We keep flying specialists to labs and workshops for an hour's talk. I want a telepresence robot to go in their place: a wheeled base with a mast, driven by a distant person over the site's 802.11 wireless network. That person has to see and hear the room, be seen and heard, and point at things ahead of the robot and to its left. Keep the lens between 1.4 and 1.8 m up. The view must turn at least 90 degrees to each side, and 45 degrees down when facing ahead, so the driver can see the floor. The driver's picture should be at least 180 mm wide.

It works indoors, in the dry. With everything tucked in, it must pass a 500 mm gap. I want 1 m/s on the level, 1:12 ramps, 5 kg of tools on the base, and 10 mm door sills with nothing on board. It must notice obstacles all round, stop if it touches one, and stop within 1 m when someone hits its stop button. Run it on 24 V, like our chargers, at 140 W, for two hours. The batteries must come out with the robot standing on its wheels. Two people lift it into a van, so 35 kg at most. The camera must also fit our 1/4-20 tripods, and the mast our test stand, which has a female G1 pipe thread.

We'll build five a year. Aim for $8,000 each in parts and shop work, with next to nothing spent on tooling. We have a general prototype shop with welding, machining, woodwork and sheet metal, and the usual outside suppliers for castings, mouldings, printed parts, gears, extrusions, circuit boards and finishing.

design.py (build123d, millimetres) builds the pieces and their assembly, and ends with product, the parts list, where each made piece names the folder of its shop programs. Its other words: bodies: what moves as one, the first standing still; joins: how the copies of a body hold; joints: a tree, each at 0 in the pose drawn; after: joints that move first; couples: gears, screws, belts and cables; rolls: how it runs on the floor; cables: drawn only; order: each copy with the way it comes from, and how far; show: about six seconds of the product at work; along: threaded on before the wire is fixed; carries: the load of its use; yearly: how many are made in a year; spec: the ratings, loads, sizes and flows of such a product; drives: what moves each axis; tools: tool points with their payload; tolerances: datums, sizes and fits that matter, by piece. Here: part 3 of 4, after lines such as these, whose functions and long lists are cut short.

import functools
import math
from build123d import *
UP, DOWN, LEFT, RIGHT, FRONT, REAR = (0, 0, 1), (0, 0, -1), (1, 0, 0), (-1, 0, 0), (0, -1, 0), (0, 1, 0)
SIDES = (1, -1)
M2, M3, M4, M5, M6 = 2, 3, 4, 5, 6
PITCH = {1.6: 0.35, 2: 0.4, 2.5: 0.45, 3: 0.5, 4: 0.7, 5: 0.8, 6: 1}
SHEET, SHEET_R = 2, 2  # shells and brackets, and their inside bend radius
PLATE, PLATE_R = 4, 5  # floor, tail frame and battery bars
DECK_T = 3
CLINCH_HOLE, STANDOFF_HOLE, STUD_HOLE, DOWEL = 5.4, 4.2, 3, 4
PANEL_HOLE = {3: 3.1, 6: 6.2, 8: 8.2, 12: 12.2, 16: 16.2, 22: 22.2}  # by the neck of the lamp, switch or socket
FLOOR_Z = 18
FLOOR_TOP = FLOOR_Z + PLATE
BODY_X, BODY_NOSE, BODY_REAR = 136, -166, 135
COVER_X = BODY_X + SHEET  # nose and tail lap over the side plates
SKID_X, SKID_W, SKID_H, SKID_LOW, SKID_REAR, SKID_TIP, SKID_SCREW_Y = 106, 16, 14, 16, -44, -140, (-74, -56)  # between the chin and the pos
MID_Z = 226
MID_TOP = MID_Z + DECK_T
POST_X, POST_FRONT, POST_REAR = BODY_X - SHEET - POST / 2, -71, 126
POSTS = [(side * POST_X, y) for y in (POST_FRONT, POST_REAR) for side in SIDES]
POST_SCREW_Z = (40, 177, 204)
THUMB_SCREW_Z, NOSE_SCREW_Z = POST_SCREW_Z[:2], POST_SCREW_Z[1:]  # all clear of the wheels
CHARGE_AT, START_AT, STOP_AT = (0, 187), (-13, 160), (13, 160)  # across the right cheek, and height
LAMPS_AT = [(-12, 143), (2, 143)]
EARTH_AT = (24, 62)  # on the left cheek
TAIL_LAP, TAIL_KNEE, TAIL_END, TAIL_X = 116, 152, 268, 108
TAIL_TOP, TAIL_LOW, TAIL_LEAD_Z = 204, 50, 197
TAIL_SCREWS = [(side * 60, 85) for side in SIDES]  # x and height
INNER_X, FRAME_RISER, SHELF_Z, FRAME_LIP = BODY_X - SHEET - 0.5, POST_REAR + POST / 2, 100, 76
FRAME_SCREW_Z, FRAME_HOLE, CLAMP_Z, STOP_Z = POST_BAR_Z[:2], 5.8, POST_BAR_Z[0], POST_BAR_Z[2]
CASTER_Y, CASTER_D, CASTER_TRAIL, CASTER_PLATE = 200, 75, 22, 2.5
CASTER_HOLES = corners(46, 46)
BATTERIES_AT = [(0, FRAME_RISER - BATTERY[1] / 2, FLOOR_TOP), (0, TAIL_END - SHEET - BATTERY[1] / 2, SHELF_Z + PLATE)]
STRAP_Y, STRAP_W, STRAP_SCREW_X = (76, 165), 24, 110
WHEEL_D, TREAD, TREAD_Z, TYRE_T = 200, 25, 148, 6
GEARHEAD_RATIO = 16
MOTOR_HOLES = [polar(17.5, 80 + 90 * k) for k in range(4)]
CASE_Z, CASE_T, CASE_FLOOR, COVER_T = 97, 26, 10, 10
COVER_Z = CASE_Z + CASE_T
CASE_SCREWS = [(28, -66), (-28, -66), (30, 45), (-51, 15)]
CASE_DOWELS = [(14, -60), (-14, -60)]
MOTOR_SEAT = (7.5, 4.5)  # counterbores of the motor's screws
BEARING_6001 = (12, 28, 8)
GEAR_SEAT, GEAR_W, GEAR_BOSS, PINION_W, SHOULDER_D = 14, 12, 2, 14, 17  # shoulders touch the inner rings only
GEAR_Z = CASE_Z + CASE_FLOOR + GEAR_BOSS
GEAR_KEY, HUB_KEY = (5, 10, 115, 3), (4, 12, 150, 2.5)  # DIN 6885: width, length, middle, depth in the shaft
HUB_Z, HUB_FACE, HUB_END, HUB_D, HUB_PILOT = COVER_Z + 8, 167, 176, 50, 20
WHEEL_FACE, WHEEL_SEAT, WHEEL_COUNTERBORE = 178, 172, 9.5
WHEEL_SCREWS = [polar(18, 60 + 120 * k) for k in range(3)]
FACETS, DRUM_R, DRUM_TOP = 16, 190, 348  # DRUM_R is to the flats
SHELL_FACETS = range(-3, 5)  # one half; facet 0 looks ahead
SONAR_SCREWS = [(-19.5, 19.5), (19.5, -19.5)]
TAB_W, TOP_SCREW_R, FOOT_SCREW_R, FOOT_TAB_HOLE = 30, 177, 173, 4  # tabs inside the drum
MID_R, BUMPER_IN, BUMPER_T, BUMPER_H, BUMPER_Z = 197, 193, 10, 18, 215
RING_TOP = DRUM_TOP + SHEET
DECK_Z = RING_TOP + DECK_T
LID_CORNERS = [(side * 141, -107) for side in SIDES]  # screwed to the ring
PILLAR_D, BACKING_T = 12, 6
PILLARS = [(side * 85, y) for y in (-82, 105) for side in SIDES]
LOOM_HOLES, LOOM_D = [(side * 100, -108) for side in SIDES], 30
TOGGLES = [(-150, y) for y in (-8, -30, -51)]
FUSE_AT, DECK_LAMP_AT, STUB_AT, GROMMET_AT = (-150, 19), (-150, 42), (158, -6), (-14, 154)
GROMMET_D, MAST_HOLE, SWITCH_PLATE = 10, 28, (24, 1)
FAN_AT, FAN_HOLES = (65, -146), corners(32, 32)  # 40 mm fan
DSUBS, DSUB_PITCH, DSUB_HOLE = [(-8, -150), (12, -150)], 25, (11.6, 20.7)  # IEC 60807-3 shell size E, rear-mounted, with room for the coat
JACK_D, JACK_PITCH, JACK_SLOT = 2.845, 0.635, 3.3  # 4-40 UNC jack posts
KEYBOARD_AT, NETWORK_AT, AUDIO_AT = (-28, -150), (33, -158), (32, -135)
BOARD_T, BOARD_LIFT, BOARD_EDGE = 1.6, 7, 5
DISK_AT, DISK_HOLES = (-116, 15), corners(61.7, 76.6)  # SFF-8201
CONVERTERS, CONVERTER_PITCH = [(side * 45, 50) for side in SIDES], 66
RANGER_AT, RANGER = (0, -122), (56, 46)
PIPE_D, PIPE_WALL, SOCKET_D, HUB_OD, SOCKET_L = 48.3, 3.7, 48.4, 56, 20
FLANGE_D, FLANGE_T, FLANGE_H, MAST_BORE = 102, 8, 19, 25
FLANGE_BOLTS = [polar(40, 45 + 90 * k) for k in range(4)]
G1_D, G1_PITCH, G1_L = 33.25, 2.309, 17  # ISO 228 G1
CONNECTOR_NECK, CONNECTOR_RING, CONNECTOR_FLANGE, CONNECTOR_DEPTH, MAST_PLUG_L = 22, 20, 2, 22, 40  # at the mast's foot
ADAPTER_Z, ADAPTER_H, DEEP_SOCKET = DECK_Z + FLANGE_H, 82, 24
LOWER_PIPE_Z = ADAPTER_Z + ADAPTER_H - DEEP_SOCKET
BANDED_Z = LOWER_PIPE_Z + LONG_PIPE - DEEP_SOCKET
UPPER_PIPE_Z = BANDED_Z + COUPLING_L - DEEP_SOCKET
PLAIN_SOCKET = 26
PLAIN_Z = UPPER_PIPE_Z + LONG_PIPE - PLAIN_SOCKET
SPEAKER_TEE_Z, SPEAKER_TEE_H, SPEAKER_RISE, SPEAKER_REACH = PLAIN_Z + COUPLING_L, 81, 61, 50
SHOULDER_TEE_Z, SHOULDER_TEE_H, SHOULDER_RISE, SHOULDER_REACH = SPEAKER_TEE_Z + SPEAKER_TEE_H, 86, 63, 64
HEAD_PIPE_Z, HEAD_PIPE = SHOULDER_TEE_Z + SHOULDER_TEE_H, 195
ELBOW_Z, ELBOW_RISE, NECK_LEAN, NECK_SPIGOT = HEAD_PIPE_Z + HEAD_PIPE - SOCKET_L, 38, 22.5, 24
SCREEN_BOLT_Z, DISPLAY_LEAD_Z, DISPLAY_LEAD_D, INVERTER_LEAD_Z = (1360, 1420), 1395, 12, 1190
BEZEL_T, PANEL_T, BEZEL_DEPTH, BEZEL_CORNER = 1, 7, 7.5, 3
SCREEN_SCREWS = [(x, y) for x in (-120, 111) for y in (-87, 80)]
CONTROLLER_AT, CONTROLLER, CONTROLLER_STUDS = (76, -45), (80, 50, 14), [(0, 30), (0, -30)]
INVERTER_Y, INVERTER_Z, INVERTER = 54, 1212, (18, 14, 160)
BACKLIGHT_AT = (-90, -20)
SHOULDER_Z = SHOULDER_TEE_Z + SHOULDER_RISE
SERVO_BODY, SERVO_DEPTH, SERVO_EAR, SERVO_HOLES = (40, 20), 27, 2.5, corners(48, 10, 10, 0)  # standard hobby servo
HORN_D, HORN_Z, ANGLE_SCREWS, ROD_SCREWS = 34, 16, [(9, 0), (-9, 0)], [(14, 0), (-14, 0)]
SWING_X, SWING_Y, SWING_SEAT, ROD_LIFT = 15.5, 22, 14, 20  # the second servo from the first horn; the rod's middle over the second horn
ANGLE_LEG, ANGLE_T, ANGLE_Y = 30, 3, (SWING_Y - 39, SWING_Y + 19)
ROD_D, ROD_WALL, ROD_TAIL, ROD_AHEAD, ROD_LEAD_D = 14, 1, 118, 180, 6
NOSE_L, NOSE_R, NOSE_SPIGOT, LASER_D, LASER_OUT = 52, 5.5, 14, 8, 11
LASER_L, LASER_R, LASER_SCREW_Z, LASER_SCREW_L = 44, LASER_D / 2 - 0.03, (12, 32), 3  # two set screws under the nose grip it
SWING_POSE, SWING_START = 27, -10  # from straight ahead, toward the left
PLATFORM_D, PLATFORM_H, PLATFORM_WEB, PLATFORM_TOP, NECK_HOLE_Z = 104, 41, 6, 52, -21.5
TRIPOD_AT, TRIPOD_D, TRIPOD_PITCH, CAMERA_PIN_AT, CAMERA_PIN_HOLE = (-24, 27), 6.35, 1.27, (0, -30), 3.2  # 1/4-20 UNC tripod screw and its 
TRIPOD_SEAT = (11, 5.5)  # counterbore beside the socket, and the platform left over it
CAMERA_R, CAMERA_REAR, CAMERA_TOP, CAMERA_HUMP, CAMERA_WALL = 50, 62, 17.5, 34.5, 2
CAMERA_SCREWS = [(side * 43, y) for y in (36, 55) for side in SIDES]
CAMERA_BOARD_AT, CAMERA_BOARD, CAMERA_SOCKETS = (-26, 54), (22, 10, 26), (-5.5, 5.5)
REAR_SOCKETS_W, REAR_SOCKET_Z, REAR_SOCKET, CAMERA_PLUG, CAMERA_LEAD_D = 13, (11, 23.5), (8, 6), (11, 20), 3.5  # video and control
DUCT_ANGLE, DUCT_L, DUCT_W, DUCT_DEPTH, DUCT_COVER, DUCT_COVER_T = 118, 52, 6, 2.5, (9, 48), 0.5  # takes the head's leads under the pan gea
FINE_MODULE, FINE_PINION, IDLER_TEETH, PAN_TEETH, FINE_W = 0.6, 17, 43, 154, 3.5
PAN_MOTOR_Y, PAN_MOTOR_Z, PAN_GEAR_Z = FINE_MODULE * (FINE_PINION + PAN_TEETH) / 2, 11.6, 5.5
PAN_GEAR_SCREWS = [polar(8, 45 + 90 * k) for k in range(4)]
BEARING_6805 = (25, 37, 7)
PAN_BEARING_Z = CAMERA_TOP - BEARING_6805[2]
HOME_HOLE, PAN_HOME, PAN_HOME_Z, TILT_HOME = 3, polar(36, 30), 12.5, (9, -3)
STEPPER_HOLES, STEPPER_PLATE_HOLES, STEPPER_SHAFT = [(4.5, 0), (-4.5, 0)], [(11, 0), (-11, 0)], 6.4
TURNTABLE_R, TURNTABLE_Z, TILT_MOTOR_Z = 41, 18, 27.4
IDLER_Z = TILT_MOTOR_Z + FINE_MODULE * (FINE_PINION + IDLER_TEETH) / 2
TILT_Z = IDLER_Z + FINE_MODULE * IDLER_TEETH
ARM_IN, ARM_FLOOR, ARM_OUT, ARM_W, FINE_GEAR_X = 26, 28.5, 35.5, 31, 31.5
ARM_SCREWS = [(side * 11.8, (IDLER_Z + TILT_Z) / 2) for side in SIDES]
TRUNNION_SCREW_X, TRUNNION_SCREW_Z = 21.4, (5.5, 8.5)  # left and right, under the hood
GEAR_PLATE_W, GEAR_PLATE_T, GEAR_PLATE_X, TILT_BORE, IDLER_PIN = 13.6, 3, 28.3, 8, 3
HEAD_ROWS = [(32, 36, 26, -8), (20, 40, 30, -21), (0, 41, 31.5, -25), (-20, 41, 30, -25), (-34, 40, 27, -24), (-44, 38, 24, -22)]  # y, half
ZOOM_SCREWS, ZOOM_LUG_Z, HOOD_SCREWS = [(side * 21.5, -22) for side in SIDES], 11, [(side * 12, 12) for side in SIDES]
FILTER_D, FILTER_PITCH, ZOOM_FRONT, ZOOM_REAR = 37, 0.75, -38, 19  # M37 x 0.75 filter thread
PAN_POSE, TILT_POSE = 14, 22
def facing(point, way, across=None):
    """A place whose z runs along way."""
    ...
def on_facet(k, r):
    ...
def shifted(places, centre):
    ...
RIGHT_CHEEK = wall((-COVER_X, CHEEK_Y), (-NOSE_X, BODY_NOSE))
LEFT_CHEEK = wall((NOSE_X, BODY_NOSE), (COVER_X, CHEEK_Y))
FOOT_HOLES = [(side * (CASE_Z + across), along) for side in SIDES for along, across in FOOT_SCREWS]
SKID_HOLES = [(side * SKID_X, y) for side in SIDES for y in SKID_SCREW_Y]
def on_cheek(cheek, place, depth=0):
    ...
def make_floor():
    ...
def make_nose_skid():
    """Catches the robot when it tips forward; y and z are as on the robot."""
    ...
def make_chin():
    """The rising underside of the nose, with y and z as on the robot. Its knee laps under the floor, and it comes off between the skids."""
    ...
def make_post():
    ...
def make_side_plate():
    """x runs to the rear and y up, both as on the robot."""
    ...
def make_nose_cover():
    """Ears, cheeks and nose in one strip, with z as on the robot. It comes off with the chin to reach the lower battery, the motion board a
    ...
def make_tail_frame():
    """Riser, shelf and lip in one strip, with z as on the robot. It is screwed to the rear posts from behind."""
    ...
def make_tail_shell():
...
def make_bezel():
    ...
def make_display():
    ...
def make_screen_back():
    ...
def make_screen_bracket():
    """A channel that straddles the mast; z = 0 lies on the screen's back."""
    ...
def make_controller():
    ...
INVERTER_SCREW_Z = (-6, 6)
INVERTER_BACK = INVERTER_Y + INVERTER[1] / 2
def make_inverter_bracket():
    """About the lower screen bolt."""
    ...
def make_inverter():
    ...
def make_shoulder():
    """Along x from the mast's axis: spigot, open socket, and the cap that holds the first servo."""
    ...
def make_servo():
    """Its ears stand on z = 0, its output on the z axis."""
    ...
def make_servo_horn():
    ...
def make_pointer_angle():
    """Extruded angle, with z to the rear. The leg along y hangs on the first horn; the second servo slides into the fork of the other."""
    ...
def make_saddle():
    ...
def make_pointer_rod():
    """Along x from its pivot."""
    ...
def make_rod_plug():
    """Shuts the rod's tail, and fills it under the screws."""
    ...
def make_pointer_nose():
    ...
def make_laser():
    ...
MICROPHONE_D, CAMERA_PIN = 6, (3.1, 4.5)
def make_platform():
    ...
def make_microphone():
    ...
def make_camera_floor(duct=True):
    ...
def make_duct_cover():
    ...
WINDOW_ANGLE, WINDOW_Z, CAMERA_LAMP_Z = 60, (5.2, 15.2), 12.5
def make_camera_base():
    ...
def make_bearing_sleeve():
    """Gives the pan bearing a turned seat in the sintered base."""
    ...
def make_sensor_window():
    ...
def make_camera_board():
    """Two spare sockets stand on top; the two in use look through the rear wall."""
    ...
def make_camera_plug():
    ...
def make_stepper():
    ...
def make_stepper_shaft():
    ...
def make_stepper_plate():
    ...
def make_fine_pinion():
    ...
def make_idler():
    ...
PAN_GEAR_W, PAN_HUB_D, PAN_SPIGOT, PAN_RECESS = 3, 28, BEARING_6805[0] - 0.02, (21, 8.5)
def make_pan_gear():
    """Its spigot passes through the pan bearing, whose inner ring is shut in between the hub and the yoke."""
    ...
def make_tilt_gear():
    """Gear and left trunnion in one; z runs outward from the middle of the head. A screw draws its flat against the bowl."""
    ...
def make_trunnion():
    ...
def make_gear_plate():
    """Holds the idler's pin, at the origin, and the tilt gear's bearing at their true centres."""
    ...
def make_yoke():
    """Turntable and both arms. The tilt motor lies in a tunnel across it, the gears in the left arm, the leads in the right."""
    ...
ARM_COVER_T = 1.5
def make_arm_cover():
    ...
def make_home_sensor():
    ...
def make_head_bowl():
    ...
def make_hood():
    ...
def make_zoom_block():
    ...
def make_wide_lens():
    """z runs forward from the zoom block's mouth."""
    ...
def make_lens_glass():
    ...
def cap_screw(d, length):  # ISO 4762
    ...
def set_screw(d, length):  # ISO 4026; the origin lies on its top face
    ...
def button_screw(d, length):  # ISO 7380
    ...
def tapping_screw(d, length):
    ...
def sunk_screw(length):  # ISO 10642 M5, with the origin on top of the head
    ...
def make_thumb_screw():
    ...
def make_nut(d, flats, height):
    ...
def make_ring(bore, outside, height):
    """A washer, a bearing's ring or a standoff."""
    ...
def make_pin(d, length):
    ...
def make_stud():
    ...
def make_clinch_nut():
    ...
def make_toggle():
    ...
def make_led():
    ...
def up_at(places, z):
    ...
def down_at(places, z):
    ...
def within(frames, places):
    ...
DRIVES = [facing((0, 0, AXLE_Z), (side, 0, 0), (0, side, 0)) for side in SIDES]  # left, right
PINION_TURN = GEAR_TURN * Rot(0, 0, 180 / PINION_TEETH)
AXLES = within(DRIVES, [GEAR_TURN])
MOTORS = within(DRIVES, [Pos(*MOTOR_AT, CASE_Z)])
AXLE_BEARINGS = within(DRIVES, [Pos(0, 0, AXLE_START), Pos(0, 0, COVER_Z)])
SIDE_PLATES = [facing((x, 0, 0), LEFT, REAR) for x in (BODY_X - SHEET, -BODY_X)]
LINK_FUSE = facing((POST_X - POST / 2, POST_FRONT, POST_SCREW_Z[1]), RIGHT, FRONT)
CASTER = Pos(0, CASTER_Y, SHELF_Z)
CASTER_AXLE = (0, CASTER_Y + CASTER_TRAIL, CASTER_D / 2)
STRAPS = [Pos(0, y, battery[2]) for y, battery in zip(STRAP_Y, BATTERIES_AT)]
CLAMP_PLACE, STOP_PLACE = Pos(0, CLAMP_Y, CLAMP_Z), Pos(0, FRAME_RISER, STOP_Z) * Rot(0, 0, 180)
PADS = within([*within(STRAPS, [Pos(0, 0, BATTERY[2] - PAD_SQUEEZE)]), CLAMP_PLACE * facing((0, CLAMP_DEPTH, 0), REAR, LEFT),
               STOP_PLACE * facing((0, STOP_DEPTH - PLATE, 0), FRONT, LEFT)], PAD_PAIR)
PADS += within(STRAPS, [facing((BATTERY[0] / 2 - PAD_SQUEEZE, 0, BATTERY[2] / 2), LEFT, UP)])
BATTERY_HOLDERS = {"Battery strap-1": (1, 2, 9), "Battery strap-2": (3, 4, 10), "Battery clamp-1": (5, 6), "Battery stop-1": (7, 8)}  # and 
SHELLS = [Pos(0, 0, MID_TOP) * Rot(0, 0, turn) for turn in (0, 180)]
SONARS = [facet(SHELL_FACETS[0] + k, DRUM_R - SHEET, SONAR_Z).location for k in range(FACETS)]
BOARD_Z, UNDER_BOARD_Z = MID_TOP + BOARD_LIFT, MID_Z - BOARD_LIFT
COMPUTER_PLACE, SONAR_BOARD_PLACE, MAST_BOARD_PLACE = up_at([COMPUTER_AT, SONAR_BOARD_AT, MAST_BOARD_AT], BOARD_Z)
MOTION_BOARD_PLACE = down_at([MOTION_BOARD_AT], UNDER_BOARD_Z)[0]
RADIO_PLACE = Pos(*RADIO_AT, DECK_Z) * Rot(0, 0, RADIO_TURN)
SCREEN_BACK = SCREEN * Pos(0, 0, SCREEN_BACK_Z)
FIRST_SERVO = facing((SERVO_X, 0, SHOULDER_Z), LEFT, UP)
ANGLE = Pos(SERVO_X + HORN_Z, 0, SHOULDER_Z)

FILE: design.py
SECOND_SERVO = ANGLE * Pos(SWING_X, SWING_Y, SWING_SEAT) * Rot(0, 0, -90)
SECOND_HORN = SECOND_SERVO * Rot(0, 0, SWING_POSE)
ROD = SECOND_HORN * Pos(0, 0, HORN_Z + ROD_LIFT)
NOSE = ROD * facing((ROD_AHEAD, 0, 0), LEFT, DOWN)
CAMERA = Location((0, 0, ELBOW_Z + ELBOW_RISE), (NECK_LEAN, 0, 0)) * Pos(0, 0, PLATFORM_TOP)
YOKE = CAMERA * Rot(0, 0, PAN_POSE)
HEAD = YOKE * Pos(0, 0, TILT_Z) * Rot(-TILT_POSE, 0, 0)
STEPPERS = [CAMERA * facing((0, PAN_MOTOR_Y, PAN_MOTOR_Z), DOWN, LEFT), YOKE * facing((ARM_FLOOR, 0, TILT_MOTOR_Z), LEFT, REAR)]  # pan, tilt
IDLER_AXIS = YOKE * facing((0, 0, IDLER_Z), LEFT, UP)
ARM_COVERS = [YOKE * Rot(0, 0, turn) * Pos(ARM_OUT, 0, 0) for turn in (0, 180)]
# Each gear of the camera is turned so that its teeth fall into those of the one that it drives.
IDLER_TURN = TILT_POSE
PINION_TURNS = [(90 - 180 / FINE_PINION + (PAN_POSE - 90) * PAN_TEETH / FINE_PINION), 90 - TILT_POSE * IDLER_TEETH / FINE_PINION]
STEPPER_SHAFTS = [place * Rot(0, 0, turn) for place, turn in zip(STEPPERS, PINION_TURNS)]

# Every small part that comes in numbers, with z toward the side that it is put in from.
PLACES = {
    "Floor screw": down_at(POSTS + FOOT_HOLES + SKID_HOLES, FLOOR_Z),
    "Frame screw": [facing((side * POST_X, FRAME_RISER + PLATE, z), REAR) for side in SIDES for z in FRAME_SCREW_Z],
    "Caster screw": within([CASTER], up_at(CASTER_HOLES, PLATE)),
    "Caster nut": within([CASTER], down_at(CASTER_HOLES, -CASTER_PLATE)),
    "Side screw": [facing((side * BODY_X, POST_FRONT, POST_SCREW_Z[0]), (side, 0, 0)) for side in SIDES],
    "Nose screw": [facing((side * COVER_X, POST_FRONT, z), (side, 0, 0)) for side in SIDES for z in NOSE_SCREW_Z],
    "Thumb screw": [facing((side * COVER_X, POST_REAR, z), (side, 0, 0)) for side in SIDES for z in THUMB_SCREW_Z],
    "Link fuse screw": [LINK_FUSE * Pos(0, 0, 2)],
    "Tail screw": [facing((x, TAIL_END, z), REAR) for x, z in TAIL_SCREWS],
    "Bar screw": within([CLAMP_PLACE, STOP_PLACE], [facing((side * POST_X, -PLATE, 0), FRONT) for side in SIDES]),
    "Lead bush": [facing((0, TAIL_END - SHEET, TAIL_LEAD_Z), FRONT), SCREEN_BACK * down_at([BACKLIGHT_AT], 0)[0]],
    "Strap screw": within(STRAPS, up_at([(side * STRAP_SCREW_X, 0) for side in SIDES], SHEET)),
    "Earth screw": [on_cheek(LEFT_CHEEK, EARTH_AT)],
    "Earth nut": [on_cheek(LEFT_CHEEK, EARTH_AT, SHEET) * Rot(180, 0, 0)],
    "Charge socket": [on_cheek(RIGHT_CHEEK, CHARGE_AT)],
    "Charge nut": [on_cheek(RIGHT_CHEEK, CHARGE_AT, SHEET) * Rot(180, 0, 0)],
    "Start button": [on_cheek(RIGHT_CHEEK, START_AT)],
    "Stop button": [on_cheek(RIGHT_CHEEK, STOP_AT)],
    "Button nut": [on_cheek(RIGHT_CHEEK, p, SHEET) * Rot(180, 0, 30) for p in (START_AT, STOP_AT)],
    "Motor screw": within(MOTORS, up_at(MOTOR_HOLES, CASE_FLOOR - MOTOR_SEAT[1])),
    "Case screw": within(DRIVES, down_at(CASE_SCREWS, CASE_Z)),
    "Case dowel": within(DRIVES, up_at(CASE_DOWELS, COVER_Z - 8)),
    "Gear key": within(AXLES, [key_place(GEAR_KEY, GEAR_SEAT).location]),
    "Hub key": within(AXLES, [key_place(HUB_KEY, BEARING_6001[0]).location]),
    "Wheel screw": within(AXLES, up_at(WHEEL_SCREWS, WHEEL_SEAT)),
    "Axle washer": within(AXLES, [Pos(0, 0, HUB_END)]),
    "Axle screw": within(AXLES, [Pos(0, 0, HUB_END + 1.6)]),
    "Middle screw": up_at(POSTS, MID_TOP),
    "Pillar screw": down_at(PILLARS, MID_Z),
    "Standoff": up_at(UPPER_STANDOFFS, MID_Z) + down_at(LOWER_STANDOFFS, MID_TOP),
    "Board screw": up_at(UPPER_STANDOFFS, BOARD_Z + BOARD_T) + down_at(LOWER_STANDOFFS, UNDER_BOARD_Z - BOARD_T),
    "Disk screw": down_at(shifted(DISK_HOLES, DISK_AT), MID_Z),
    "Converter screw": down_at(CONVERTER_SCREWS, MID_Z - 3),
    "Sonar screw": within(SONARS, up_at(SONAR_SCREWS, SHEET)),
    "Drum screw": up_at(DRUM_SCREWS, MID_TOP + SHEET),
    "Clinch nut": down_at([on_facet(k, TOP_SCREW_R) for k in range(SHELL_FACETS[1], SHELL_FACETS[1] + FACETS, 2)], DRUM_TOP - SHEET)
    + down_at(LID_CORNERS, DRUM_TOP),
    "Ring screw": up_at(RING_SCREWS, RING_TOP),
    "Lid screw": up_at(LID_SCREWS, DECK_Z),
    "Deck screw": up_at(PILLARS, DECK_Z),
    "Flange bolt": up_at(FLANGE_BOLTS, DECK_Z + FLANGE_T),
    "Fan screw": up_at(shifted(FAN_HOLES, FAN_AT), RING_TOP),
    "Fan nut": down_at(shifted(FAN_HOLES, FAN_AT), DRUM_TOP - 10),
    "Jack post": up_at(DSUB_SCREWS, RING_TOP),
    "Port nut": down_at([KEYBOARD_AT, NETWORK_AT], DRUM_TOP),
    "Audio nut": down_at([AUDIO_AT], DRUM_TOP),
    "Toggle switch": up_at(TOGGLES, RING_TOP),
    "Toggle nut": up_at(TOGGLES[:1], DECK_Z + SWITCH_PLATE[1]) + up_at(TOGGLES[1:], DECK_Z),
    "Fuse nut": down_at([FUSE_AT], RING_TOP),
    "Deck nut": down_at([DECK_LAMP_AT, STUB_AT], RING_TOP),
    "Mast socket nut": down_at([(0, 0)], RING_TOP - BACKING_T),
    "Screen screw": within([SCREEN], up_at(SCREEN_SCREWS, 0)),
    "Bezel nut": within([SCREEN_BACK], down_at(SCREEN_SCREWS, 0)),
    "Screen stud": within([SCREEN_BACK], down_at(SCREEN_STUDS, SHEET)),
    "Screen nut": within([SCREEN_BACK], down_at(SCREEN_STUDS, -SHEET)),
    "Spacer": [facing((-PIPE_D / 2, 0, z), LEFT) for z in SCREEN_BOLT_Z],
    "Lower screen bolt": [facing((BRACKET_X, 0, SCREEN_BOLT_Z[0]), LEFT)],
    "Upper screen bolt": [facing((BRACKET_X, 0, SCREEN_BOLT_Z[1]), LEFT)],
    "Screen lock nut": [facing((-BRACKET_X - under, 0, z), RIGHT) for z, under in zip(SCREEN_BOLT_Z, (SHEET, 0))],
    "Inverter screw": [facing((0, INVERTER_BACK + SHEET, SCREEN_BOLT_Z[0] + z), REAR) for z in INVERTER_SCREW_Z],
    "First servo screw": within([FIRST_SERVO], up_at(SERVO_HOLES, SERVO_EAR)),
    "Angle screw": [ANGLE * facing((ANGLE_T, y, 0), LEFT) for y, _ in ANGLE_SCREWS],
    "Second servo screw": within([SECOND_SERVO], up_at(SERVO_HOLES, SERVO_EAR)),
    "Rod screw": within([ROD], up_at(ROD_SCREWS, ROD_D / 2)),
    "Laser screw": [NOSE * facing((LASER_R + LASER_SCREW_L, 0, z), LEFT) for z in LASER_SCREW_Z],
    "Tripod screw": within([CAMERA], down_at([TRIPOD_AT], -TRIPOD_SEAT[1])),
    "Camera pin": [CAMERA * Pos(*CAMERA_PIN_AT, -CAMERA_PIN[1])],
    "Camera screw": within([CAMERA], down_at(CAMERA_SCREWS, 0)),
    "Camera board screw": within([CAMERA * Pos(*CAMERA_BOARD_AT)], down_at([(x, 0) for x in CAMERA_SOCKETS], 0)),
    "Stepper screw": within(STEPPERS, up_at(STEPPER_HOLES, 1)),
    "Stepper plate screw": within(STEPPERS, up_at(STEPPER_PLATE_HOLES, 1)),
    "Pan gear screw": within([YOKE], down_at(PAN_GEAR_SCREWS, PAN_GEAR_Z + PAN_RECESS[1])),
    "Idler pin": [IDLER_AXIS * Pos(0, 0, ARM_IN + 1.3)],
    "Arm screw": within(ARM_COVERS, [facing((ARM_COVER_T, y, z), LEFT) for y, z in ARM_SCREWS]),
    "Home sensor": [CAMERA * facing((*PAN_HOME, PAN_HOME_Z), DOWN, LEFT),
                    YOKE * facing((-ARM_FLOOR, TILT_HOME[0], TILT_Z + TILT_HOME[1]), RIGHT, UP)],
    "Camera plug": [CAMERA * facing((CAMERA_BOARD_AT[0], CAMERA_REAR, z), REAR) for z in REAR_SOCKET_Z],
    "Trunnion screw": [HEAD * Pos(side * TRUNNION_SCREW_X, 0, z) for side, z in zip(SIDES, TRUNNION_SCREW_Z)],
    "Zoom screw": within([HEAD], up_at(ZOOM_SCREWS, ZOOM_LUG_Z + 1.5)),
    "Hood screw": [HEAD * facing((x, HEAD_ROWS[0][0], z), REAR) for x, z in HOOD_SCREWS],
}


def placed(name, piece):
    return [place * piece for place in PLACES[name]]


def each(places, piece):
    return [place * piece for place in places]


if __name__ == "__main__":
    button_m5x12, button_m4x10, button_m4x8, button_m4x6 = button_screw(5, 12), button_screw(4, 10), button_screw(4, 8), button_screw(4, 6)
    lock_nut_m5 = make_nut(5, 8, 6.2)
    button_m3x6, tapping_small, tapping_large = button_screw(3, 6), tapping_screw(2.2, 6.5), tapping_screw(2.9, 9.5)
    nut_m3, nut_m12, led, converter, button = make_nut(3, 5.5, 2.4), make_nut(12, 18, 6), make_led(), make_converter(), make_panel_part(21, 6, 12, 24, 4)
    servo, horn, stepper, stepper_shaft = make_servo(), make_servo_horn(), make_stepper(), make_stepper_shaft()
    assembly = Compound(children=[
        Pos(0, 0, FLOOR_Z) * make_floor(),  # Floor-1
        *each(up_at(POSTS, FLOOR_TOP), make_post()),  # Post
        *each([Pos(side * SKID_X, 0, 0) for side in SIDES], make_nose_skid()),  # Nose skid
        *placed("Floor screw", button_m5x12),  # Floor screw
        *each(SIDE_PLATES, make_side_plate()),  # Side plate
        *placed("Side screw", button_m4x8),  # Side screw
        Location() * make_nose_cover(),  # Nose cover-1
        Location() * make_chin(),  # Chin-1
        *placed("Nose screw", button_m4x10),  # Nose screw
        *placed("Earth screw", button_m4x8),  # Earth screw
        *placed("Earth nut", make_nut(4, 7, 3.2)),  # Earth nut
        *placed("Charge socket", make_panel_part(24, 5, 16, 20, 1, 13)),  # Charge socket
        *placed("Charge nut", make_nut(16, 24, 8)),  # Charge nut
        *placed("Start button", button),  # Start button
        *placed("Stop button", button),  # Stop button
        *placed("Button nut", nut_m12),  # Button nut
        on_cheek(RIGHT_CHEEK, LAMPS_AT[0], SHEET + 1) * led,  # Power lamp-1
        on_cheek(RIGHT_CHEEK, LAMPS_AT[1], SHEET + 1) * led,  # Battery lamp-1
        Location() * make_tail_frame(),  # Tail frame-1
        *placed("Frame screw", button_m5x12),  # Frame screw
        CLAMP_PLACE * make_battery_clamp(),  # Battery clamp-1
        STOP_PLACE * make_battery_stop(),  # Battery stop-1
        *placed("Bar screw", button_m5x12),  # Bar screw
        CASTER * make_caster_plate(),  # Caster plate-1
        CASTER * make_caster_fork(),  # Caster fork-1
        facing(CASTER_AXLE, LEFT) * make_caster_wheel(),  # Caster wheel-1
        *placed("Caster screw", sunk_screw(14)),  # Caster screw
        *placed("Caster nut", lock_nut_m5),  # Caster nut
        *each([Pos(*p) for p in BATTERIES_AT], make_battery()),  # Battery
        *each(STRAPS, make_battery_strap()),  # Battery strap
        *each(PADS, make_battery_pad()),  # Battery pad
        *placed("Strap screw", button_m4x6),  # Strap screw
        LINK_FUSE * make_link_fuse(),  # Link fuse-1
        *placed("Link fuse screw", button_m4x8),  # Link fuse screw
        Location() * make_tail_shell(),  # Tail shell-1
        Pos(0, 0, TAIL_TOP) * make_tail_lid(),  # Tail lid-1
        Pos(0, 0, TAIL_TOP + SHEET - BUMPER_H) * make_tail_bumper(),  # Tail bumper-1
        *placed("Lead bush", make_lead_bush()),  # Lead bush
        *placed("Thumb screw", make_thumb_screw()),  # Thumb screw
        *placed("Tail screw", button_m4x6),  # Tail screw
        *each(within(DRIVES, [Pos(0, 0, CASE_Z)]), make_gear_case()),  # Gear case
        *each(within(DRIVES, [Pos(0, 0, COVER_Z)]), make_gear_cover()),  # Gear cover
        *placed("Case dowel", make_pin(4, 16)),  # Case dowel
        *placed("Case screw", cap_screw(4, 35)),  # Case screw
        *each(MOTORS, make_gearmotor()),  # Gearmotor
        *each(within(MOTORS, [PINION_TURN]), make_gearmotor_shaft()),  # Gearmotor shaft
        *placed("Motor screw", cap_screw(4, 12)),  # Motor screw
        *each(within(MOTORS, [Pos(0, 0, GEAR_Z - CASE_Z - 1) * PINION_TURN]), make_drive_pinion()),  # Drive pinion
        *each(AXLE_BEARINGS, make_ring(17.7, *BEARING_6001[1:])),  # Axle bearing outer
        *each(AXLE_BEARINGS, make_ring(BEARING_6001[0], 17.1, BEARING_6001[2])),  # Axle bearing inner
        *each(AXLES, make_axle()),  # Axle
        *placed("Gear key", make_key(GEAR_KEY)),  # Gear key
        *each(within(AXLES, [Pos(0, 0, GEAR_Z)]), make_wheel_gear()),  # Wheel gear
        *placed("Hub key", make_key(HUB_KEY)),  # Hub key
        *each(AXLES, make_wheel_hub()),  # Wheel hub
        *each(AXLES, make_wheel()),  # Wheel
        *each(within(AXLES, [Pos(0, 0, TREAD_Z + TREAD / 2)]), make_tyre()),  # Tyre
        *placed("Wheel screw", cap_screw(5, 12)),  # Wheel screw
        *placed("Axle washer", make_ring(6.4, 18, 1.6)),  # Axle washer
        *placed("Axle screw", button_screw(6, 12)),  # Axle screw
        Pos(0, 0, MID_Z) * make_middle_plate(),  # Middle plate-1
        *placed("Middle screw", button_m5x12),  # Middle screw
        *each(up_at(LOOM_HOLES, MID_TOP), make_grommet(25, LOOM_D)),  # Loom grommet
        *each(up_at(PILLARS, MID_TOP), make_pillar()),  # Pillar
        *placed("Pillar screw", button_m5x12),  # Pillar screw
        *placed("Standoff", make_ring(3, STANDOFF_HOLE, DECK_T + BOARD_LIFT)),  # Standoff
        COMPUTER_PLACE * make_computer(),  # Computer-1
        SONAR_BOARD_PLACE * make_sonar_board(),  # Sonar board-1
        MAST_BOARD_PLACE * make_mast_board(),  # Mast board-1
        Pos(*RANGER_AT, BOARD_Z) * make_ranger(),  # Ranging module-1
        MOTION_BOARD_PLACE * make_motion_board(),  # Motion board-1
        *placed("Board screw", button_m3x6),  # Board screw
        Pos(*DISK_AT, MID_TOP) * make_disk(),  # Disk-1
        *placed("Disk screw", button_m3x6),  # Disk screw
        down_at(CONVERTERS, MID_Z)[0] * converter,  # Converter 12 V-1
        down_at(CONVERTERS, MID_Z)[1] * converter,  # Converter 5 V-1
        *placed("Converter screw", button_m3x6),  # Converter screw
        Pos(0, 0, BUMPER_Z) * make_bumper(),  # Bumper-1
        *each(SHELLS, make_sonar_shell()),  # Sonar shell
        *placed("Clinch nut", make_clinch_nut()),  # Clinch nut
        *each(SONARS, make_sonar()),  # Sonar
        *each(SONARS, make_sonar_holder()),  # Sonar holder
        *placed("Sonar screw", tapping_screw(2.2, 9.5)),  # Sonar screw
        *placed("Drum screw", button_screw(3, 5)),  # Drum screw
        Pos(0, 0, DRUM_TOP) * make_deck_ring(),  # Deck ring-1
        *placed("Ring screw", button_m4x8),  # Ring screw
        Pos(*FAN_AT, DRUM_TOP) * make_fan(),  # Fan-1
        *placed("Fan screw", button_screw(3, 16)),  # Fan screw
        *placed("Fan nut", nut_m3),  # Fan nut
        Pos(*DSUBS[0], DRUM_TOP) * make_dsub(False),  # Monitor port-1
        Pos(*DSUBS[1], DRUM_TOP) * make_dsub(True),  # Serial port-1
        *placed("Jack post", make_jack_post()),  # Jack post
        Pos(*KEYBOARD_AT, RING_TOP) * make_panel_part(15, 2, 12, 16, 0.5, 9.6),  # Keyboard port-1
        Pos(*NETWORK_AT, RING_TOP) * make_network_socket(),  # Network port-1
        *placed("Port nut", nut_m12),  # Port nut
        Pos(*AUDIO_AT, RING_TOP) * make_panel_part(9, 14, 6, 12, 1, 3.5),  # Audio port-1
        *placed("Audio nut", make_nut(6, 10, 3)),  # Audio nut
        Pos(0, 0, RING_TOP) * make_lid(),  # Lid-1
        Pos(0, 0, RING_TOP - BACKING_T) * make_backing_plate(),  # Backing plate-1
        *placed("Lid screw", button_m4x10),  # Lid screw
        *placed("Deck screw", cap_screw(5, 16)),  # Deck screw
        *placed("Toggle switch", make_toggle()),  # Toggle switch
        Pos(*TOGGLES[0], DECK_Z) * make_ring(PANEL_HOLE[6], *SWITCH_PLATE),  # Switch plate-1
        *placed("Toggle nut", make_nut(6, 10, 3)),  # Toggle nut
        Pos(*FUSE_AT, DECK_Z) * make_panel_part(15, 6, 12, 34),  # Fuse holder-1
        *placed("Fuse nut", nut_m12),  # Fuse nut
        Pos(*DECK_LAMP_AT, DECK_Z) * make_panel_part(11, 7, 8, 18, 4),  # Deck lamp-1
        Pos(*STUB_AT, DECK_Z) * Rot(0, 0, 30) * make_antenna_stub(),  # Antenna stub-1
        *placed("Deck nut", make_nut(8, 13, 4)),  # Deck nut
        Pos(*GROMMET_AT, DECK_Z) * make_grommet(6, GROMMET_D),  # Grommet-1
        RADIO_PLACE * make_radio(),  # Radio-1
        Pos(0, 0, RING_TOP) * make_mast_socket(),  # Mast socket-1
        *placed("Mast socket nut", make_nut(CONNECTOR_NECK, 27, 4)),  # Mast socket nut
        Pos(0, 0, RING_TOP + CONNECTOR_FLANGE) * make_mast_plug(),  # Mast plug-1
        Pos(0, 0, DECK_Z) * make_flange(),  # Flange-1
        *placed("Flange bolt", button_screw(6, 18)),  # Flange bolt
        Pos(0, 0, ADAPTER_Z) * make_adapter(),  # Adapter-1
        *each([Pos(0, 0, LOWER_PIPE_Z), Pos(0, 0, UPPER_PIPE_Z)], make_long_pipe()),  # Long pipe
        Pos(0, 0, BANDED_Z) * make_coupling(DEEP_SOCKET, 2.5),  # Banded coupling-1

        Pos(0, 0, PLAIN_Z) * make_coupling(PLAIN_SOCKET, 0),  # Plain coupling-1
        Pos(0, 0, SPEAKER_TEE_Z - PLAIN_SOCKET) * make_short_pipe(),  # Short pipe-1
        Pos(0, 0, SPEAKER_TEE_Z) * Rot(0, 0, -90) * make_tee(SPEAKER_TEE_H, SPEAKER_RISE, SPEAKER_REACH, True),  # Speaker tee-1
        facing((0, -SPEAKER_REACH, SPEAKER_TEE_Z + SPEAKER_RISE), FRONT) * make_speaker(),  # Speaker-1
        Pos(0, 0, SHOULDER_TEE_Z) * make_tee(SHOULDER_TEE_H, SHOULDER_RISE, SHOULDER_REACH, False),  # Shoulder tee-1
        Pos(0, 0, HEAD_PIPE_Z) * make_head_pipe(),  # Head pipe-1
        Pos(0, 0, ELBOW_Z) * Rot(0, 0, -90) * make_elbow(),  # Neck elbow-1
        SCREEN * make_bezel(),  # Bezel-1
        SCREEN * Pos(0, 0, -BEZEL_T - PANEL_T) * make_display(),  # Display-1
        SCREEN_BACK * make_screen_back(),  # Screen back-1
        *placed("Screen screw", button_screw(2.5, 12)),  # Screen screw
        *placed("Bezel nut", make_nut(2.5, 5, 2)),  # Bezel nut
        *placed("Screen stud", make_stud()),  # Screen stud
        SCREEN_BACK * make_screen_bracket(),  # Screen bracket-1
        SCREEN_BACK * Pos(*CONTROLLER_AT) * make_controller(),  # Display controller-1
        *placed("Screen nut", nut_m3),  # Screen nut
        *placed("Spacer", make_spacer()),  # Spacer
        *placed("Lower screen bolt", cap_screw(5, 65)),  # Lower screen bolt
        *placed("Upper screen bolt", cap_screw(5, 60)),  # Upper screen bolt
        *placed("Screen lock nut", lock_nut_m5),  # Screen lock nut
        Pos(0, 0, SCREEN_BOLT_Z[0]) * make_inverter_bracket(),  # Inverter bracket-1
        Pos(0, INVERTER_Y, INVERTER_Z) * make_inverter(),  # Inverter-1
        *placed("Inverter screw", button_m3x6),  # Inverter screw
        Pos(0, 0, SHOULDER_Z) * make_shoulder(),  # Shoulder-1
        *each([FIRST_SERVO, SECOND_SERVO], servo),  # Servo
        *each([FIRST_SERVO * Rot(0, 0, 90), SECOND_HORN], horn),  # Servo horn
        *placed("First servo screw", tapping_large),  # First servo screw
        ANGLE * facing((0, 0, SWING_SEAT), REAR, LEFT) * make_pointer_angle(),  # Pointer angle-1
        *placed("Angle screw", button_m3x6),  # Angle screw
        *placed("Second servo screw", button_m3x6),  # Second servo screw
        SECOND_HORN * Pos(0, 0, HORN_Z) * make_saddle(),  # Saddle-1
        ROD * make_pointer_rod(),  # Pointer rod-1
        ROD * make_rod_plug(),  # Rod plug-1
        *placed("Rod screw", button_screw(3, 30)),  # Rod screw
        NOSE * make_pointer_nose(),  # Pointer nose-1
        NOSE * Pos(0, 0, NOSE_L) * make_laser(),  # Laser-1
        *placed("Laser screw", set_screw(M2, LASER_SCREW_L)),  # Laser screw
        CAMERA * make_platform(),  # Platform-1
        CAMERA * facing((0, -27.5, NECK_HOLE_Z), FRONT) * make_microphone(),  # Microphone-1
        *placed("Camera pin", make_pin(3, 8)),  # Camera pin
        *placed("Tripod screw", cap_screw(TRIPOD_D, 9.5)),  # Tripod screw
        CAMERA * make_camera_floor(),  # Camera floor-1
        CAMERA * Pos(0, 0, PLATE) * Rot(0, 0, DUCT_ANGLE) * make_duct_cover(),  # Duct cover-1
        CAMERA * make_camera_base(),  # Camera base-1
        *placed("Camera screw", tapping_screw(2.9, 13)),  # Camera screw
        CAMERA * make_sensor_window(),  # Sensor window-1
        CAMERA * facing((0, 3.1 - CAMERA_R, CAMERA_LAMP_Z), FRONT, LEFT) * led,  # Camera lamp-1
        CAMERA * Pos(*CAMERA_BOARD_AT, PLATE) * make_camera_board(),  # Camera board-1
        *placed("Camera board screw", button_screw(3, 8)),  # Camera board screw
        *placed("Camera plug", make_camera_plug()),  # Camera plug
        *placed("Home sensor", make_home_sensor()),  # Home sensor
        STEPPERS[0] * stepper,  # Pan stepper-1
        STEPPER_SHAFTS[0] * stepper_shaft,  # Pan shaft-1
        STEPPERS[1] * stepper,  # Tilt stepper-1
        STEPPER_SHAFTS[1] * stepper_shaft,  # Tilt shaft-1
        *each(STEPPERS, make_stepper_plate()),  # Stepper plate
        *placed("Stepper screw", cap_screw(1.6, 3)),  # Stepper screw
        *placed("Stepper plate screw", tapping_small),  # Stepper plate screw
        *each(within(STEPPER_SHAFTS, [Pos(0, 0, STEPPER_SHAFT - FINE_W)]), make_fine_pinion()),  # Fine pinion
        CAMERA * Pos(0, 0, PAN_BEARING_Z) * make_bearing_sleeve(),  # Bearing sleeve-1
        CAMERA * Pos(0, 0, PAN_BEARING_Z) * make_ring(29.4, *BEARING_6805[1:]),  # Pan bearing outer-1
        CAMERA * Pos(0, 0, PAN_BEARING_Z) * make_ring(BEARING_6805[0], 28.8, BEARING_6805[2]),  # Pan bearing inner-1
        YOKE * Pos(0, 0, PAN_GEAR_Z) * make_pan_gear(),  # Pan gear-1
        *placed("Pan gear screw", tapping_screw(2.2, 9.5)),  # Pan gear screw
        YOKE * make_yoke(),  # Yoke-1
        IDLER_AXIS * Pos(0, 0, GEAR_PLATE_X) * make_gear_plate(),  # Gear plate-1
        *placed("Idler pin", make_pin(IDLER_PIN, 8)),  # Idler pin
        IDLER_AXIS * Pos(0, 0, FINE_GEAR_X) * Rot(0, 0, IDLER_TURN) * make_idler(),  # Idler-1
        *each(ARM_COVERS, make_arm_cover()),  # Arm cover
        *placed("Arm screw", tapping_small),  # Arm screw
        HEAD * facing((0, 0, 0), LEFT, UP) * make_tilt_gear(),  # Tilt gear-1
        HEAD * facing((0, 0, 0), RIGHT, UP) * make_trunnion(),  # Trunnion-1
        *placed("Trunnion screw", cap_screw(M2, 6)),  # Trunnion screw
        HEAD * make_head_bowl(),  # Head bowl-1
        HEAD * make_zoom_block(),  # Zoom block-1
        *placed("Zoom screw", tapping_small),  # Zoom screw
        HEAD * make_hood(),  # Hood-1
        *placed("Hood screw", tapping_small),  # Hood screw
        HEAD * facing((0, ZOOM_FRONT, 0), FRONT) * make_wide_lens(),  # Wide lens-1
        HEAD * facing((0, ZOOM_FRONT, 0), FRONT) * make_lens_glass(),  # Lens glass-1
    ])


# ---- The product
BLACK, GREEN, PALE_GREEN, RED, SILVER, GREY = "black paint", "#477a3e paint", "#8fb0a0 paint", "#d8303a plastic", "#c4c4c8 paint", "#5c5c64 paint"
SHEET_ALLOY, BAR_ALLOY, DARK_STEEL = "aluminium 5052-H32", "aluminium 6061-T6", "blackened steel"


def thread(d, start, end, male=False, pitch=None):
    return {"male": male, "d": d, "pitch": pitch or PITCH[d], "from": list(start), "to": list(end)}


def tapped(d, places, z0, z1):
    return [thread(d, (x, y, z0), (x, y, z1)) for x, y in places]


def neck(d, pitch, length):
    return [thread(d, (0, 0, 0), (0, 0, -length), True, pitch)]


def unit(name, finish, grams, threads=None, **more):
    return {"bought": name, "finish": finish, "grams": grams, **({"threads": threads} if threads else {}), **more}


MADE = {
    "Floor": (SHEET_ALLOY, BLACK), "Post": (BAR_ALLOY, "aluminium"), "Side plate": (SHEET_ALLOY, BLACK), "Nose cover": (SHEET_ALLOY, BLACK),
    "Nose skid": ("acetal (POM)", "black plastic"),
    "Chin": (SHEET_ALLOY, BLACK), "Tail frame": (SHEET_ALLOY, BLACK), "Battery clamp": (SHEET_ALLOY, "aluminium"),
    "Tail shell": (SHEET_ALLOY, BLACK), "Tail lid": (SHEET_ALLOY, BLACK), "Battery stop": (SHEET_ALLOY, "aluminium"),
    "Battery strap": (SHEET_ALLOY, "aluminium"), "Battery pad": ("foam", "black rubber"),
    "Gear case": (BAR_ALLOY, "aluminium"), "Gear cover": (BAR_ALLOY, "aluminium"), "Axle": ("steel C45", "steel"),
    "Wheel gear": ("steel C45", "steel"),
    "Drive pinion": ("steel C45", "steel"), "Wheel hub": ("steel C45", DARK_STEEL), "Wheel": (BAR_ALLOY, BLACK),
    "Tyre": ("rubber NR", "black rubber"),
    "Middle plate": (SHEET_ALLOY, BLACK), "Pillar": (BAR_ALLOY, "aluminium"), "Sonar shell": (SHEET_ALLOY, BLACK),
    "Sonar holder": ("PA12", "black plastic"),
    "Deck ring": (SHEET_ALLOY, BLACK), "Lid": (SHEET_ALLOY, BLACK), "Backing plate": (SHEET_ALLOY, "aluminium"),
    "Motion board": ("FR4", "green plastic"), "Sonar board": ("FR4", "green plastic"), "Mast board": ("FR4", "green plastic"),
    "Flange": (BAR_ALLOY, GREEN), "Adapter": (BAR_ALLOY, GREEN), "Long pipe": ("ABS", GREEN), "Short pipe": ("ABS", "black plastic"),
    "Head pipe": ("ABS", "black plastic"),
    "Spacer": (BAR_ALLOY, "aluminium"), "Bezel": ("stainless steel 304", "stainless steel"), "Screen back": (SHEET_ALLOY, "aluminium"),
    "Screen bracket": (SHEET_ALLOY, "aluminium"), "Inverter bracket": (SHEET_ALLOY, "aluminium"),
    "Shoulder": ("PA12", "black plastic"), "Pointer angle": ("aluminium 6063-T6", "aluminium"), "Saddle": ("PA12", "grey plastic"),
    "Rod plug": ("PA12", "black plastic"), "Pointer rod": (BAR_ALLOY, PALE_GREEN), "Pointer nose": (BAR_ALLOY, PALE_GREEN),
    "Platform": ("ABS", "black plastic"), "Camera floor": (SHEET_ALLOY, BLACK), "Camera base": ("PA12", "#8a8a90 paint"),
    "Sensor window": ("PA12", "black plastic"), "Duct cover": ("stainless steel 304", "stainless steel"),
    "Gear plate": ("stainless steel 304", "stainless steel"),
    "Bearing sleeve": (BAR_ALLOY, "aluminium"), "Stepper plate": ("stainless steel 304", "stainless steel"), "Fine pinion": ("brass C360", "brass"),
    "Pan gear": ("acetal (POM)", "white plastic"), "Idler": ("acetal (POM)", "white plastic"),
    "Tilt gear": ("brass C360", "brass"), "Trunnion": ("brass C360", "brass"), "Yoke": ("PA12", GREY), "Arm cover": ("PA12", GREY),
    "Head bowl": ("PA12", SILVER), "Hood": ("PA12", SILVER),
}
BLACK_STANDARD = {
    "Floor screw": "ISO7380 M5x12", "Frame screw": "ISO7380 M5x12", "Side screw": "ISO7380 M4x8", "Nose screw": "ISO7380 M4x10",
    "Tail screw": "ISO7380 M4x6", "Wheel screw": "ISO4762 M5x12",
    "Sonar screw": "TAPPING 2.2x9.5", "Ring screw": "ISO7380 M4x8", "Lid screw": "ISO7380 M4x10", "Deck screw": "ISO4762 M5x16",
    "Fan screw": "ISO7380 M3x16",
    "Arm screw": "TAPPING 2.2x6.5", "Case screw": "ISO4762 M4x35", "Motor screw": "ISO4762 M4x12",
}
STANDARD = {
    "Earth screw": "ISO7380 M4x8", "Earth nut": "ISO4032 M4", "Charge nut": "ISO4035 M16x1", "Button nut": "ISO4035 M12x1",
    "Caster screw": "ISO10642 M5x14", "Caster nut": "ISO7040 M5", "Strap screw": "ISO7380 M4x6", "Link fuse screw": "ISO7380 M4x8",
    "Bar screw": "ISO7380 M5x12", "Fan nut": "ISO4032 M3", "Trunnion screw": "ISO4762 M2x6",
    "Case dowel": "ISO2338 4x16", "Axle bearing outer": "BEARING 6001", "Axle bearing inner": "BEARING 6001", "Axle screw": "ISO7380 M6x12",
    "Middle screw": "ISO7380 M5x12", "Pillar screw": "ISO7380 M5x12", "Standoff": "STANDOFF M3x10", "Board screw": "ISO7380 M3x6",
    "Disk screw": "ISO7380 M3x6", "Converter screw": "ISO7380 M3x6",
    "Clinch nut": "CLINCH M4", "Drum screw": "ISO7380 M3x5", "Port nut": "ISO4035 M12x1",
    "Audio nut": "ISO4035 M6x0.75", "Toggle nut": "ISO4035 M6x0.75",
    "Fuse nut": "ISO4035 M12x1", "Deck nut": "ISO4035 M8x0.75", "Flange bolt": "ISO7380 M6x18", "Screen screw": "ISO7380 M2.5x12",
    "Bezel nut": "ISO4032 M2.5", "Screen stud": "STUD M3x8", "Screen nut": "ISO4032 M3",
    "Lower screen bolt": "ISO4762 M5x65", "Upper screen bolt": "ISO4762 M5x60", "Screen lock nut": "ISO7040 M5", "Inverter screw": "ISO7380 M3x6",
    "First servo screw": "TAPPING 2.9x9.5", "Angle screw": "ISO7380 M3x6",
    "Second servo screw": "ISO7380 M3x6", "Rod screw": "ISO7380 M3x30", "Laser screw": "ISO4026 M2x3",
    "Camera pin": "ISO2338 3x8", "Camera screw": "TAPPING 2.9x13",
    "Camera board screw": "ISO7380 M3x8",
    "Stepper screw": "ISO4762 M1.6x3", "Stepper plate screw": "TAPPING 2.2x6.5", "Pan bearing outer": "BEARING 6805",
    "Pan bearing inner": "BEARING 6805", "Pan gear screw": "TAPPING 2.2x9.5",
    "Idler pin": "ISO2338 3x8", "Zoom screw": "TAPPING 2.2x6.5", "Hood screw": "TAPPING 2.2x6.5",
}
GEARMOTOR = f"DC gear motor 24 V 50 W, 4900 rpm, planetary gearhead {GEARHEAD_RATIO}:1, 500-line encoder, keyed shaft 8"
CASTER_UNIT, SERVO = "swivel plate caster 75 mm, polyurethane wheel, 50 kg", "standard hobby servo 5 V, 0.54 N m, ball bearing, with disc horn"
PAN_STEPPER, TILT_STEPPER = "geared stepper motor 15 mm 5 V, gearbox 10:1", "geared stepper motor 15 mm 5 V, gearbox 50:1"
JACK_THREADS = [thread(JACK_D, (0, side * DSUB_PITCH / 2, 0), (0, side * DSUB_PITCH / 2, -5), False, JACK_PITCH) for side in SIDES]
UNITS = {
    "Charge socket": unit("three-pole charge socket 24 V 5 A, with drive inhibit, M16", "black plastic", 20, neck(16, 1, 14)),
    "Start button": unit("push button 24 V 3 A, M12, momentary", "#7c8484 plastic", 12, neck(12, 1, 14)),
    "Stop button": unit("stop push button 24 V 3 A, M12, latching, normally closed", "#c03a2c plastic", 12, neck(12, 1, 14)),
    "Power lamp": {"bought": "LED 3", "finish": "#70e040 plastic"}, "Battery lamp": {"bought": "LED 3", "finish": "#e0c030 plastic"},
    "Camera lamp": {"bought": "LED 3", "finish": "#70e040 plastic"},
    "Caster plate": unit(CASTER_UNIT, "zinc steel", 110), "Caster fork": unit(CASTER_UNIT, "zinc steel", 110),
    "Caster wheel": unit(CASTER_UNIT, "grey rubber", 80),
    "Battery": unit("sealed lead-acid battery 12 V 18 Ah", "dark grey plastic", 6000),
    "Link fuse": unit("in-line blade fuse holder with mounting tab, with fuse 15 A", "black plastic", 18),
    "Thumb screw": unit("knurled thumb screw DIN 464 M4x12", "stainless steel", 12, neck(4, PITCH[4], 12)),
    "Bumper": unit("safety edge 18 x 11 with contact strips and 8k2 end resistor, edge-mounting, 1300 long", RED, 190, material="rubber EPDM"),
    "Tail bumper": unit("safety edge 18 x 11 with contact strips and 8k2 end resistor, self-adhesive, 450 long", RED, 65, material="rubber EPDM"),
    "Gearmotor": unit(GEARMOTOR, "dark grey paint", 620, tapped(4, MOTOR_HOLES, 0, -9)), "Gearmotor shaft": unit(GEARMOTOR, "steel", 18),
    "Gear key": unit("parallel key DIN 6885 A 5x5x10", "steel", 2), "Hub key": unit("parallel key DIN 6885 A 4x4x12", "steel", 1.4),
    "Axle washer": unit("washer ISO 7093 M6", "stainless steel", 2.8),
    "Computer": unit("single-board computer 5 V 15 W with heat sink, video capture and sound cards", "#1f6b3a plastic", 420),
    "Disk": unit("hard disk 2.5 inch 5 V 2 W", "aluminium", 100, tapped(3, DISK_HOLES, 0, 4.5)),
    "Converter 12 V": unit("DC-DC converter 24 V to 12 V 3 A", "aluminium", 90),
    "Converter 5 V": unit("DC-DC converter 24 V to 5 V 8 A", "aluminium", 90),
    "Sonar": unit("electrostatic ultrasonic transducer 50 kHz, 600 series", "#86754a paint", 8),
    "Fan": unit("fan 40 x 10, 5 V 0.6 W", "black plastic", 14, material="PBT-GF30"),
    "Monitor port": unit("D-sub socket DE-15", "#3c5cb0 plastic", 9, JACK_THREADS),
    "Serial port": unit("D-sub plug DE-9", "zinc steel", 9, JACK_THREADS),
    "Jack post": unit("D-sub jack post 4-40 UNC", "zinc steel", 0.7, neck(JACK_D, JACK_PITCH, 6)),
    "Switch plate": unit("dress plate 24 mm for a toggle switch", "stainless steel", 3),
    "Lead bush": unit("cable sleeve grommet 5 x 10, slit", "black rubber", 1, material="rubber EPDM"),
    "Mast socket": unit("circular panel socket, 40 poles 3 A, M22", "zinc steel", 35,
                        neck(CONNECTOR_NECK, 1, 14) + [thread(CONNECTOR_RING, (0, 0, CONNECTOR_FLANGE), (0, 0, CONNECTOR_FLANGE + 8), True, 1)]),
    "Mast socket nut": unit("panel nut M22x1", "zinc steel", 8, [thread(CONNECTOR_NECK, (0, 0, 0), (0, 0, 4), False, 1)]),
    "Mast plug": unit("circular cable plug, 40 poles 3 A, with coupling ring", "zinc steel", 45, [thread(CONNECTOR_RING, (0, 0, 0), (0, 0, 8.5), False, 1)]),
    "Camera plug": unit("moulded push-in plug 11 mm, on its lead", "#d8d4c4 plastic", 4),
    "Keyboard port": unit("mini-DIN panel socket, M12", "black plastic", 6, neck(12, 1, 12)),
    "Network port": unit("network panel socket, M12", "stainless steel", 8, neck(12, 1, 12)),
    "Audio port": unit("phono panel socket, M6", "#e08020 plastic", 4, neck(6, 0.75, 9)),
    "Toggle switch": unit("miniature toggle switch 28 V 5 A, M6", "chrome", 5, [thread(6, (0, 0, 0), (0, 0, 8.5), True, 0.75)]),
    "Ranging module": unit("sonar ranging module 5 V, 6500 series", "#1f6b3a plastic", 17),
    "Fuse holder": unit("panel fuse holder, M12, with fuse 10 A", "black plastic", 10, neck(12, 1, 14)),
    "Deck lamp": unit("panel lamp 5 V, M8", "#30a070 plastic", 4, neck(8, 0.75, 12)),
    "Antenna stub": unit("right-angle stub antenna 2.4 GHz, M8 bulkhead", "black plastic", 15, neck(8, 0.75, 11)),
    "Grommet": unit("grommet 6 x 10 for 3 mm panel", "black rubber", 1, material="rubber EPDM"),
    "Loom grommet": unit("grommet 25 x 30 for 3 mm panel", "black rubber", 2, material="rubber EPDM"),
    "Radio": unit("802.11 Ethernet bridge 5 V 3 W", "#4a4452 plastic", 160, material="ABS"),
    "Banded coupling": unit("banded pipe coupling 1 1/2 inch, painted", GREEN, 38, material="ABS"),
    "Plain coupling": unit("DWV pipe coupling 1 1/2 inch, painted", GREEN, 40, material="ABS"),
    "Speaker tee": unit("DWV street sanitary tee 1 1/2 inch, painted", GREEN, 70, material="ABS"),
    "Shoulder tee": unit("DWV sanitary tee 1 1/2 inch, painted", GREEN, 85, material="ABS"),
    "Neck elbow": unit("DWV street elbow 22.5 degrees 1 1/2 inch", "black plastic", 34, material="ABS"),
    "Speaker": unit("loudspeaker 54 mm 8 ohm 1 W", "#2c2c2e plastic", 55),
    "Display": unit("TFT display panel 10.4 inch with backlight, 6 W", "#4a58a0 plastic", 430),
    "Display controller": unit("boxed display controller 12 V 3 W", "aluminium", 70),
    "Inverter": unit("sleeved backlight inverter 12 V 5 W", "#b8b4a8 plastic", 45,
                     [thread(3, (0, INVERTER[1] / 2, z), (0, INVERTER[1] / 2 - 5.5, z))
                      for z in (SCREEN_BOLT_Z[0] + dz - INVERTER_Z for dz in INVERTER_SCREW_Z)]),
    "Servo": unit(SERVO, "black plastic", 42), "Servo horn": unit(SERVO, "aluminium", 8, tapped(3, ANGLE_SCREWS + ROD_SCREWS, HORN_Z, HORN_Z - 3)),
    "Laser": unit("laser module 650 nm 1 mW 5 V", "brass", 10), "Microphone": unit("electret microphone capsule 6 mm", "black plastic", 0.5),
    # It enters the camera by 4 mm only, as tripod screws do; the pin beside it takes the turning load.
    "Tripod screw": unit("socket cap screw 1/4-20 UNC x 3/8", "steel", 5, neck(TRIPOD_D, TRIPOD_PITCH, 9.5)),
    "Camera board": unit("pan-tilt controller 12 V 3 W with two stepper drivers on a supply pin of their own, video and control sockets", "#d8c878 plastic", 12,
                         tapped(3, [(x, 0) for x in CAMERA_SOCKETS], 0, 5.5)),
    "Home sensor": unit("reflective optical sensor 5 V", "black plastic", 0.2),
    "Pan stepper": unit(PAN_STEPPER, "steel", 14, tapped(1.6, STEPPER_HOLES, 0, -3)), "Pan shaft": unit(PAN_STEPPER, "steel", 0.7),
    "Tilt stepper": unit(TILT_STEPPER, "steel", 14, tapped(1.6, STEPPER_HOLES, 0, -3)), "Tilt shaft": unit(TILT_STEPPER, "steel", 0.7),
    "Zoom block": unit("video camera block, 16x zoom, autofocus, 3 W", "black plastic", 90,
                       [thread(FILTER_D, (0, ZOOM_FRONT, 0), (0, ZOOM_FRONT + 5, 0), False, FILTER_PITCH)]),
    "Wide lens": unit("wide converter lens 0.74x, M37", "black plastic", 30, neck(FILTER_D, FILTER_PITCH, 4)),
    "Lens glass": unit("wide converter lens 0.74x, M37", "clear", 40, material="glass"),
}
PIECES = {name: {"folder": name.lower().replace(" ", "_"), "material": material, "finish": finish} for name, (material, finish) in MADE.items()}
PIECES["Flange"]["threads"] = [thread(G1_D, (0, 0, FLANGE_H), (0, 0, 0), False, G1_PITCH)]
PIECES["Adapter"]["threads"] = [thread(G1_D, (0, 0, -G1_L), (0, 0, -5), True, G1_PITCH)]
PIECES |= {name: {"bought": size, "finish": DARK_STEEL} for name, size in BLACK_STANDARD.items()} | {name: {"bought": size, "finish": "zinc steel"}
    for name, size in STANDARD.items()} | UNITS


def copies(name, numbers=None):
    return [f"{name}-{k}" for k in numbers or range(1, len(PLACES[name]) + 1)]


def nth(k, *names):
    return [f"{name}-{k}" for name in names]


def share(k, parts, name):
    """The numbers of the k-th of so many equal shares of a part's copies."""
    size = len(PLACES[name]) // parts
    return range((k - 1) * size + 1, k * size + 1)


def point(place, x=0, y=0, z=0):
    return list((place * Pos(x, y, z)).position)


def way(place, direction=UP):
    return list(Vector(point(place, *direction)) - place.position)


def put(names, direction, travel):
    return {"put": [names] if isinstance(names, str) else names, "from": list(direction), "travel": travel}


def fit(name, numbers=None, travel=25):
    """Steps that put these small parts in, each along its own axis."""
    steps = {}
    for k in numbers or range(1, len(PLACES[name]) + 1):
        steps.setdefault(tuple(round(v, 6) + 0 for v in way(PLACES[name][k - 1])), []).append(f"{name}-{k}")
    return [put(names, direction, travel) for direction, names in steps.items()]


def group(name, first, *steps):
    return {"group": name, "steps": [{"put": [first]}, *steps]}


def drive_steps(k):
    """Builds the left (1) or right (2) drive module on the bench."""
    out, back = way(DRIVES[k - 1]), way(DRIVES[k - 1], DOWN)
    inner, outer = (nth(n, "Axle bearing outer", "Axle bearing inner") for n in (2 * k - 1, 2 * k))
    return [group(f"axle {k}", f"Axle-{k}", *fit("Gear key", [k], 10), put(f"Wheel gear-{k}", back, 25), put(inner, back, 12), put(outer, out, 55)),
            group(f"drive {k}", f"Gear case-{k}", put(nth(k, "Gearmotor", "Gearmotor shaft"), back, 30),
                  *fit("Motor screw", share(k, 2, "Motor screw"), 35), put(f"Drive pinion-{k}", out, 20),
                  *fit("Case dowel", share(k, 2, "Case dowel"), 10), put(f"@axle {k}", out, 30), put(f"Gear cover-{k}", out, 55),
                  *fit("Case screw", share(k, 2, "Case screw"), 40))]


def wheel_steps(k):
    out = way(DRIVES[k - 1])
    return [*fit("Hub key", [k], 10), put(f"Wheel hub-{k}", out, 50), group(f"wheel {k}", f"Wheel-{k}", put(f"Tyre-{k}", out, 30)),
            put(f"@wheel {k}", out, 35),
            *fit("Wheel screw", share(k, 2, "Wheel screw")), *fit("Axle washer", [k], 10), *fit("Axle screw", [k])]


def drum_steps(k):
    steps = fit("Clinch nut", range(4 * k - 3, 4 * k + 1), 6)
    for n in range(8 * k - 7, 8 * k + 1):
        inward = way(SONARS[n - 1], DOWN)
        steps += [put(f"Sonar-{n}", inward, 15), put(f"Sonar holder-{n}", inward, 15), *fit("Sonar screw", share(n, FACETS, "Sonar screw"), 12)]
    return [group(f"drum {k}", f"Sonar shell-{k}", *steps), put(f"@drum {k}", UP, 140)]


def padded(k, name, side):
    """The k-th holder of a battery, with a pair of pads stuck on from that side, and a strap's third on its leg."""
    pads = copies("Battery pad", BATTERY_HOLDERS[name])
    return group(f"holder {k}", name, put(pads[:2], side, 15), *(put(pad, RIGHT, 15) for pad in pads[2:]))


def stepper_steps(k, name):
    out = way(STEPPERS[k - 1])
    return group(f"{name} motor", f"Stepper plate-{k}", put(nth(1, f"{name} stepper", f"{name} shaft"), way(STEPPERS[k - 1], DOWN), 10),
                 *fit("Stepper screw", share(k, 2, "Stepper screw"), 8), put(f"Fine pinion-{k}", out, 6))


CHEEK_IN, SCREEN_REAR, CAMERA_UP, CAMERA_DOWN = way(RIGHT_CHEEK.location, DOWN), way(SCREEN, DOWN), way(CAMERA), way(CAMERA, DOWN)
YOKE_LEFT, YOKE_RIGHT = way(YOKE, LEFT), way(YOKE, RIGHT)
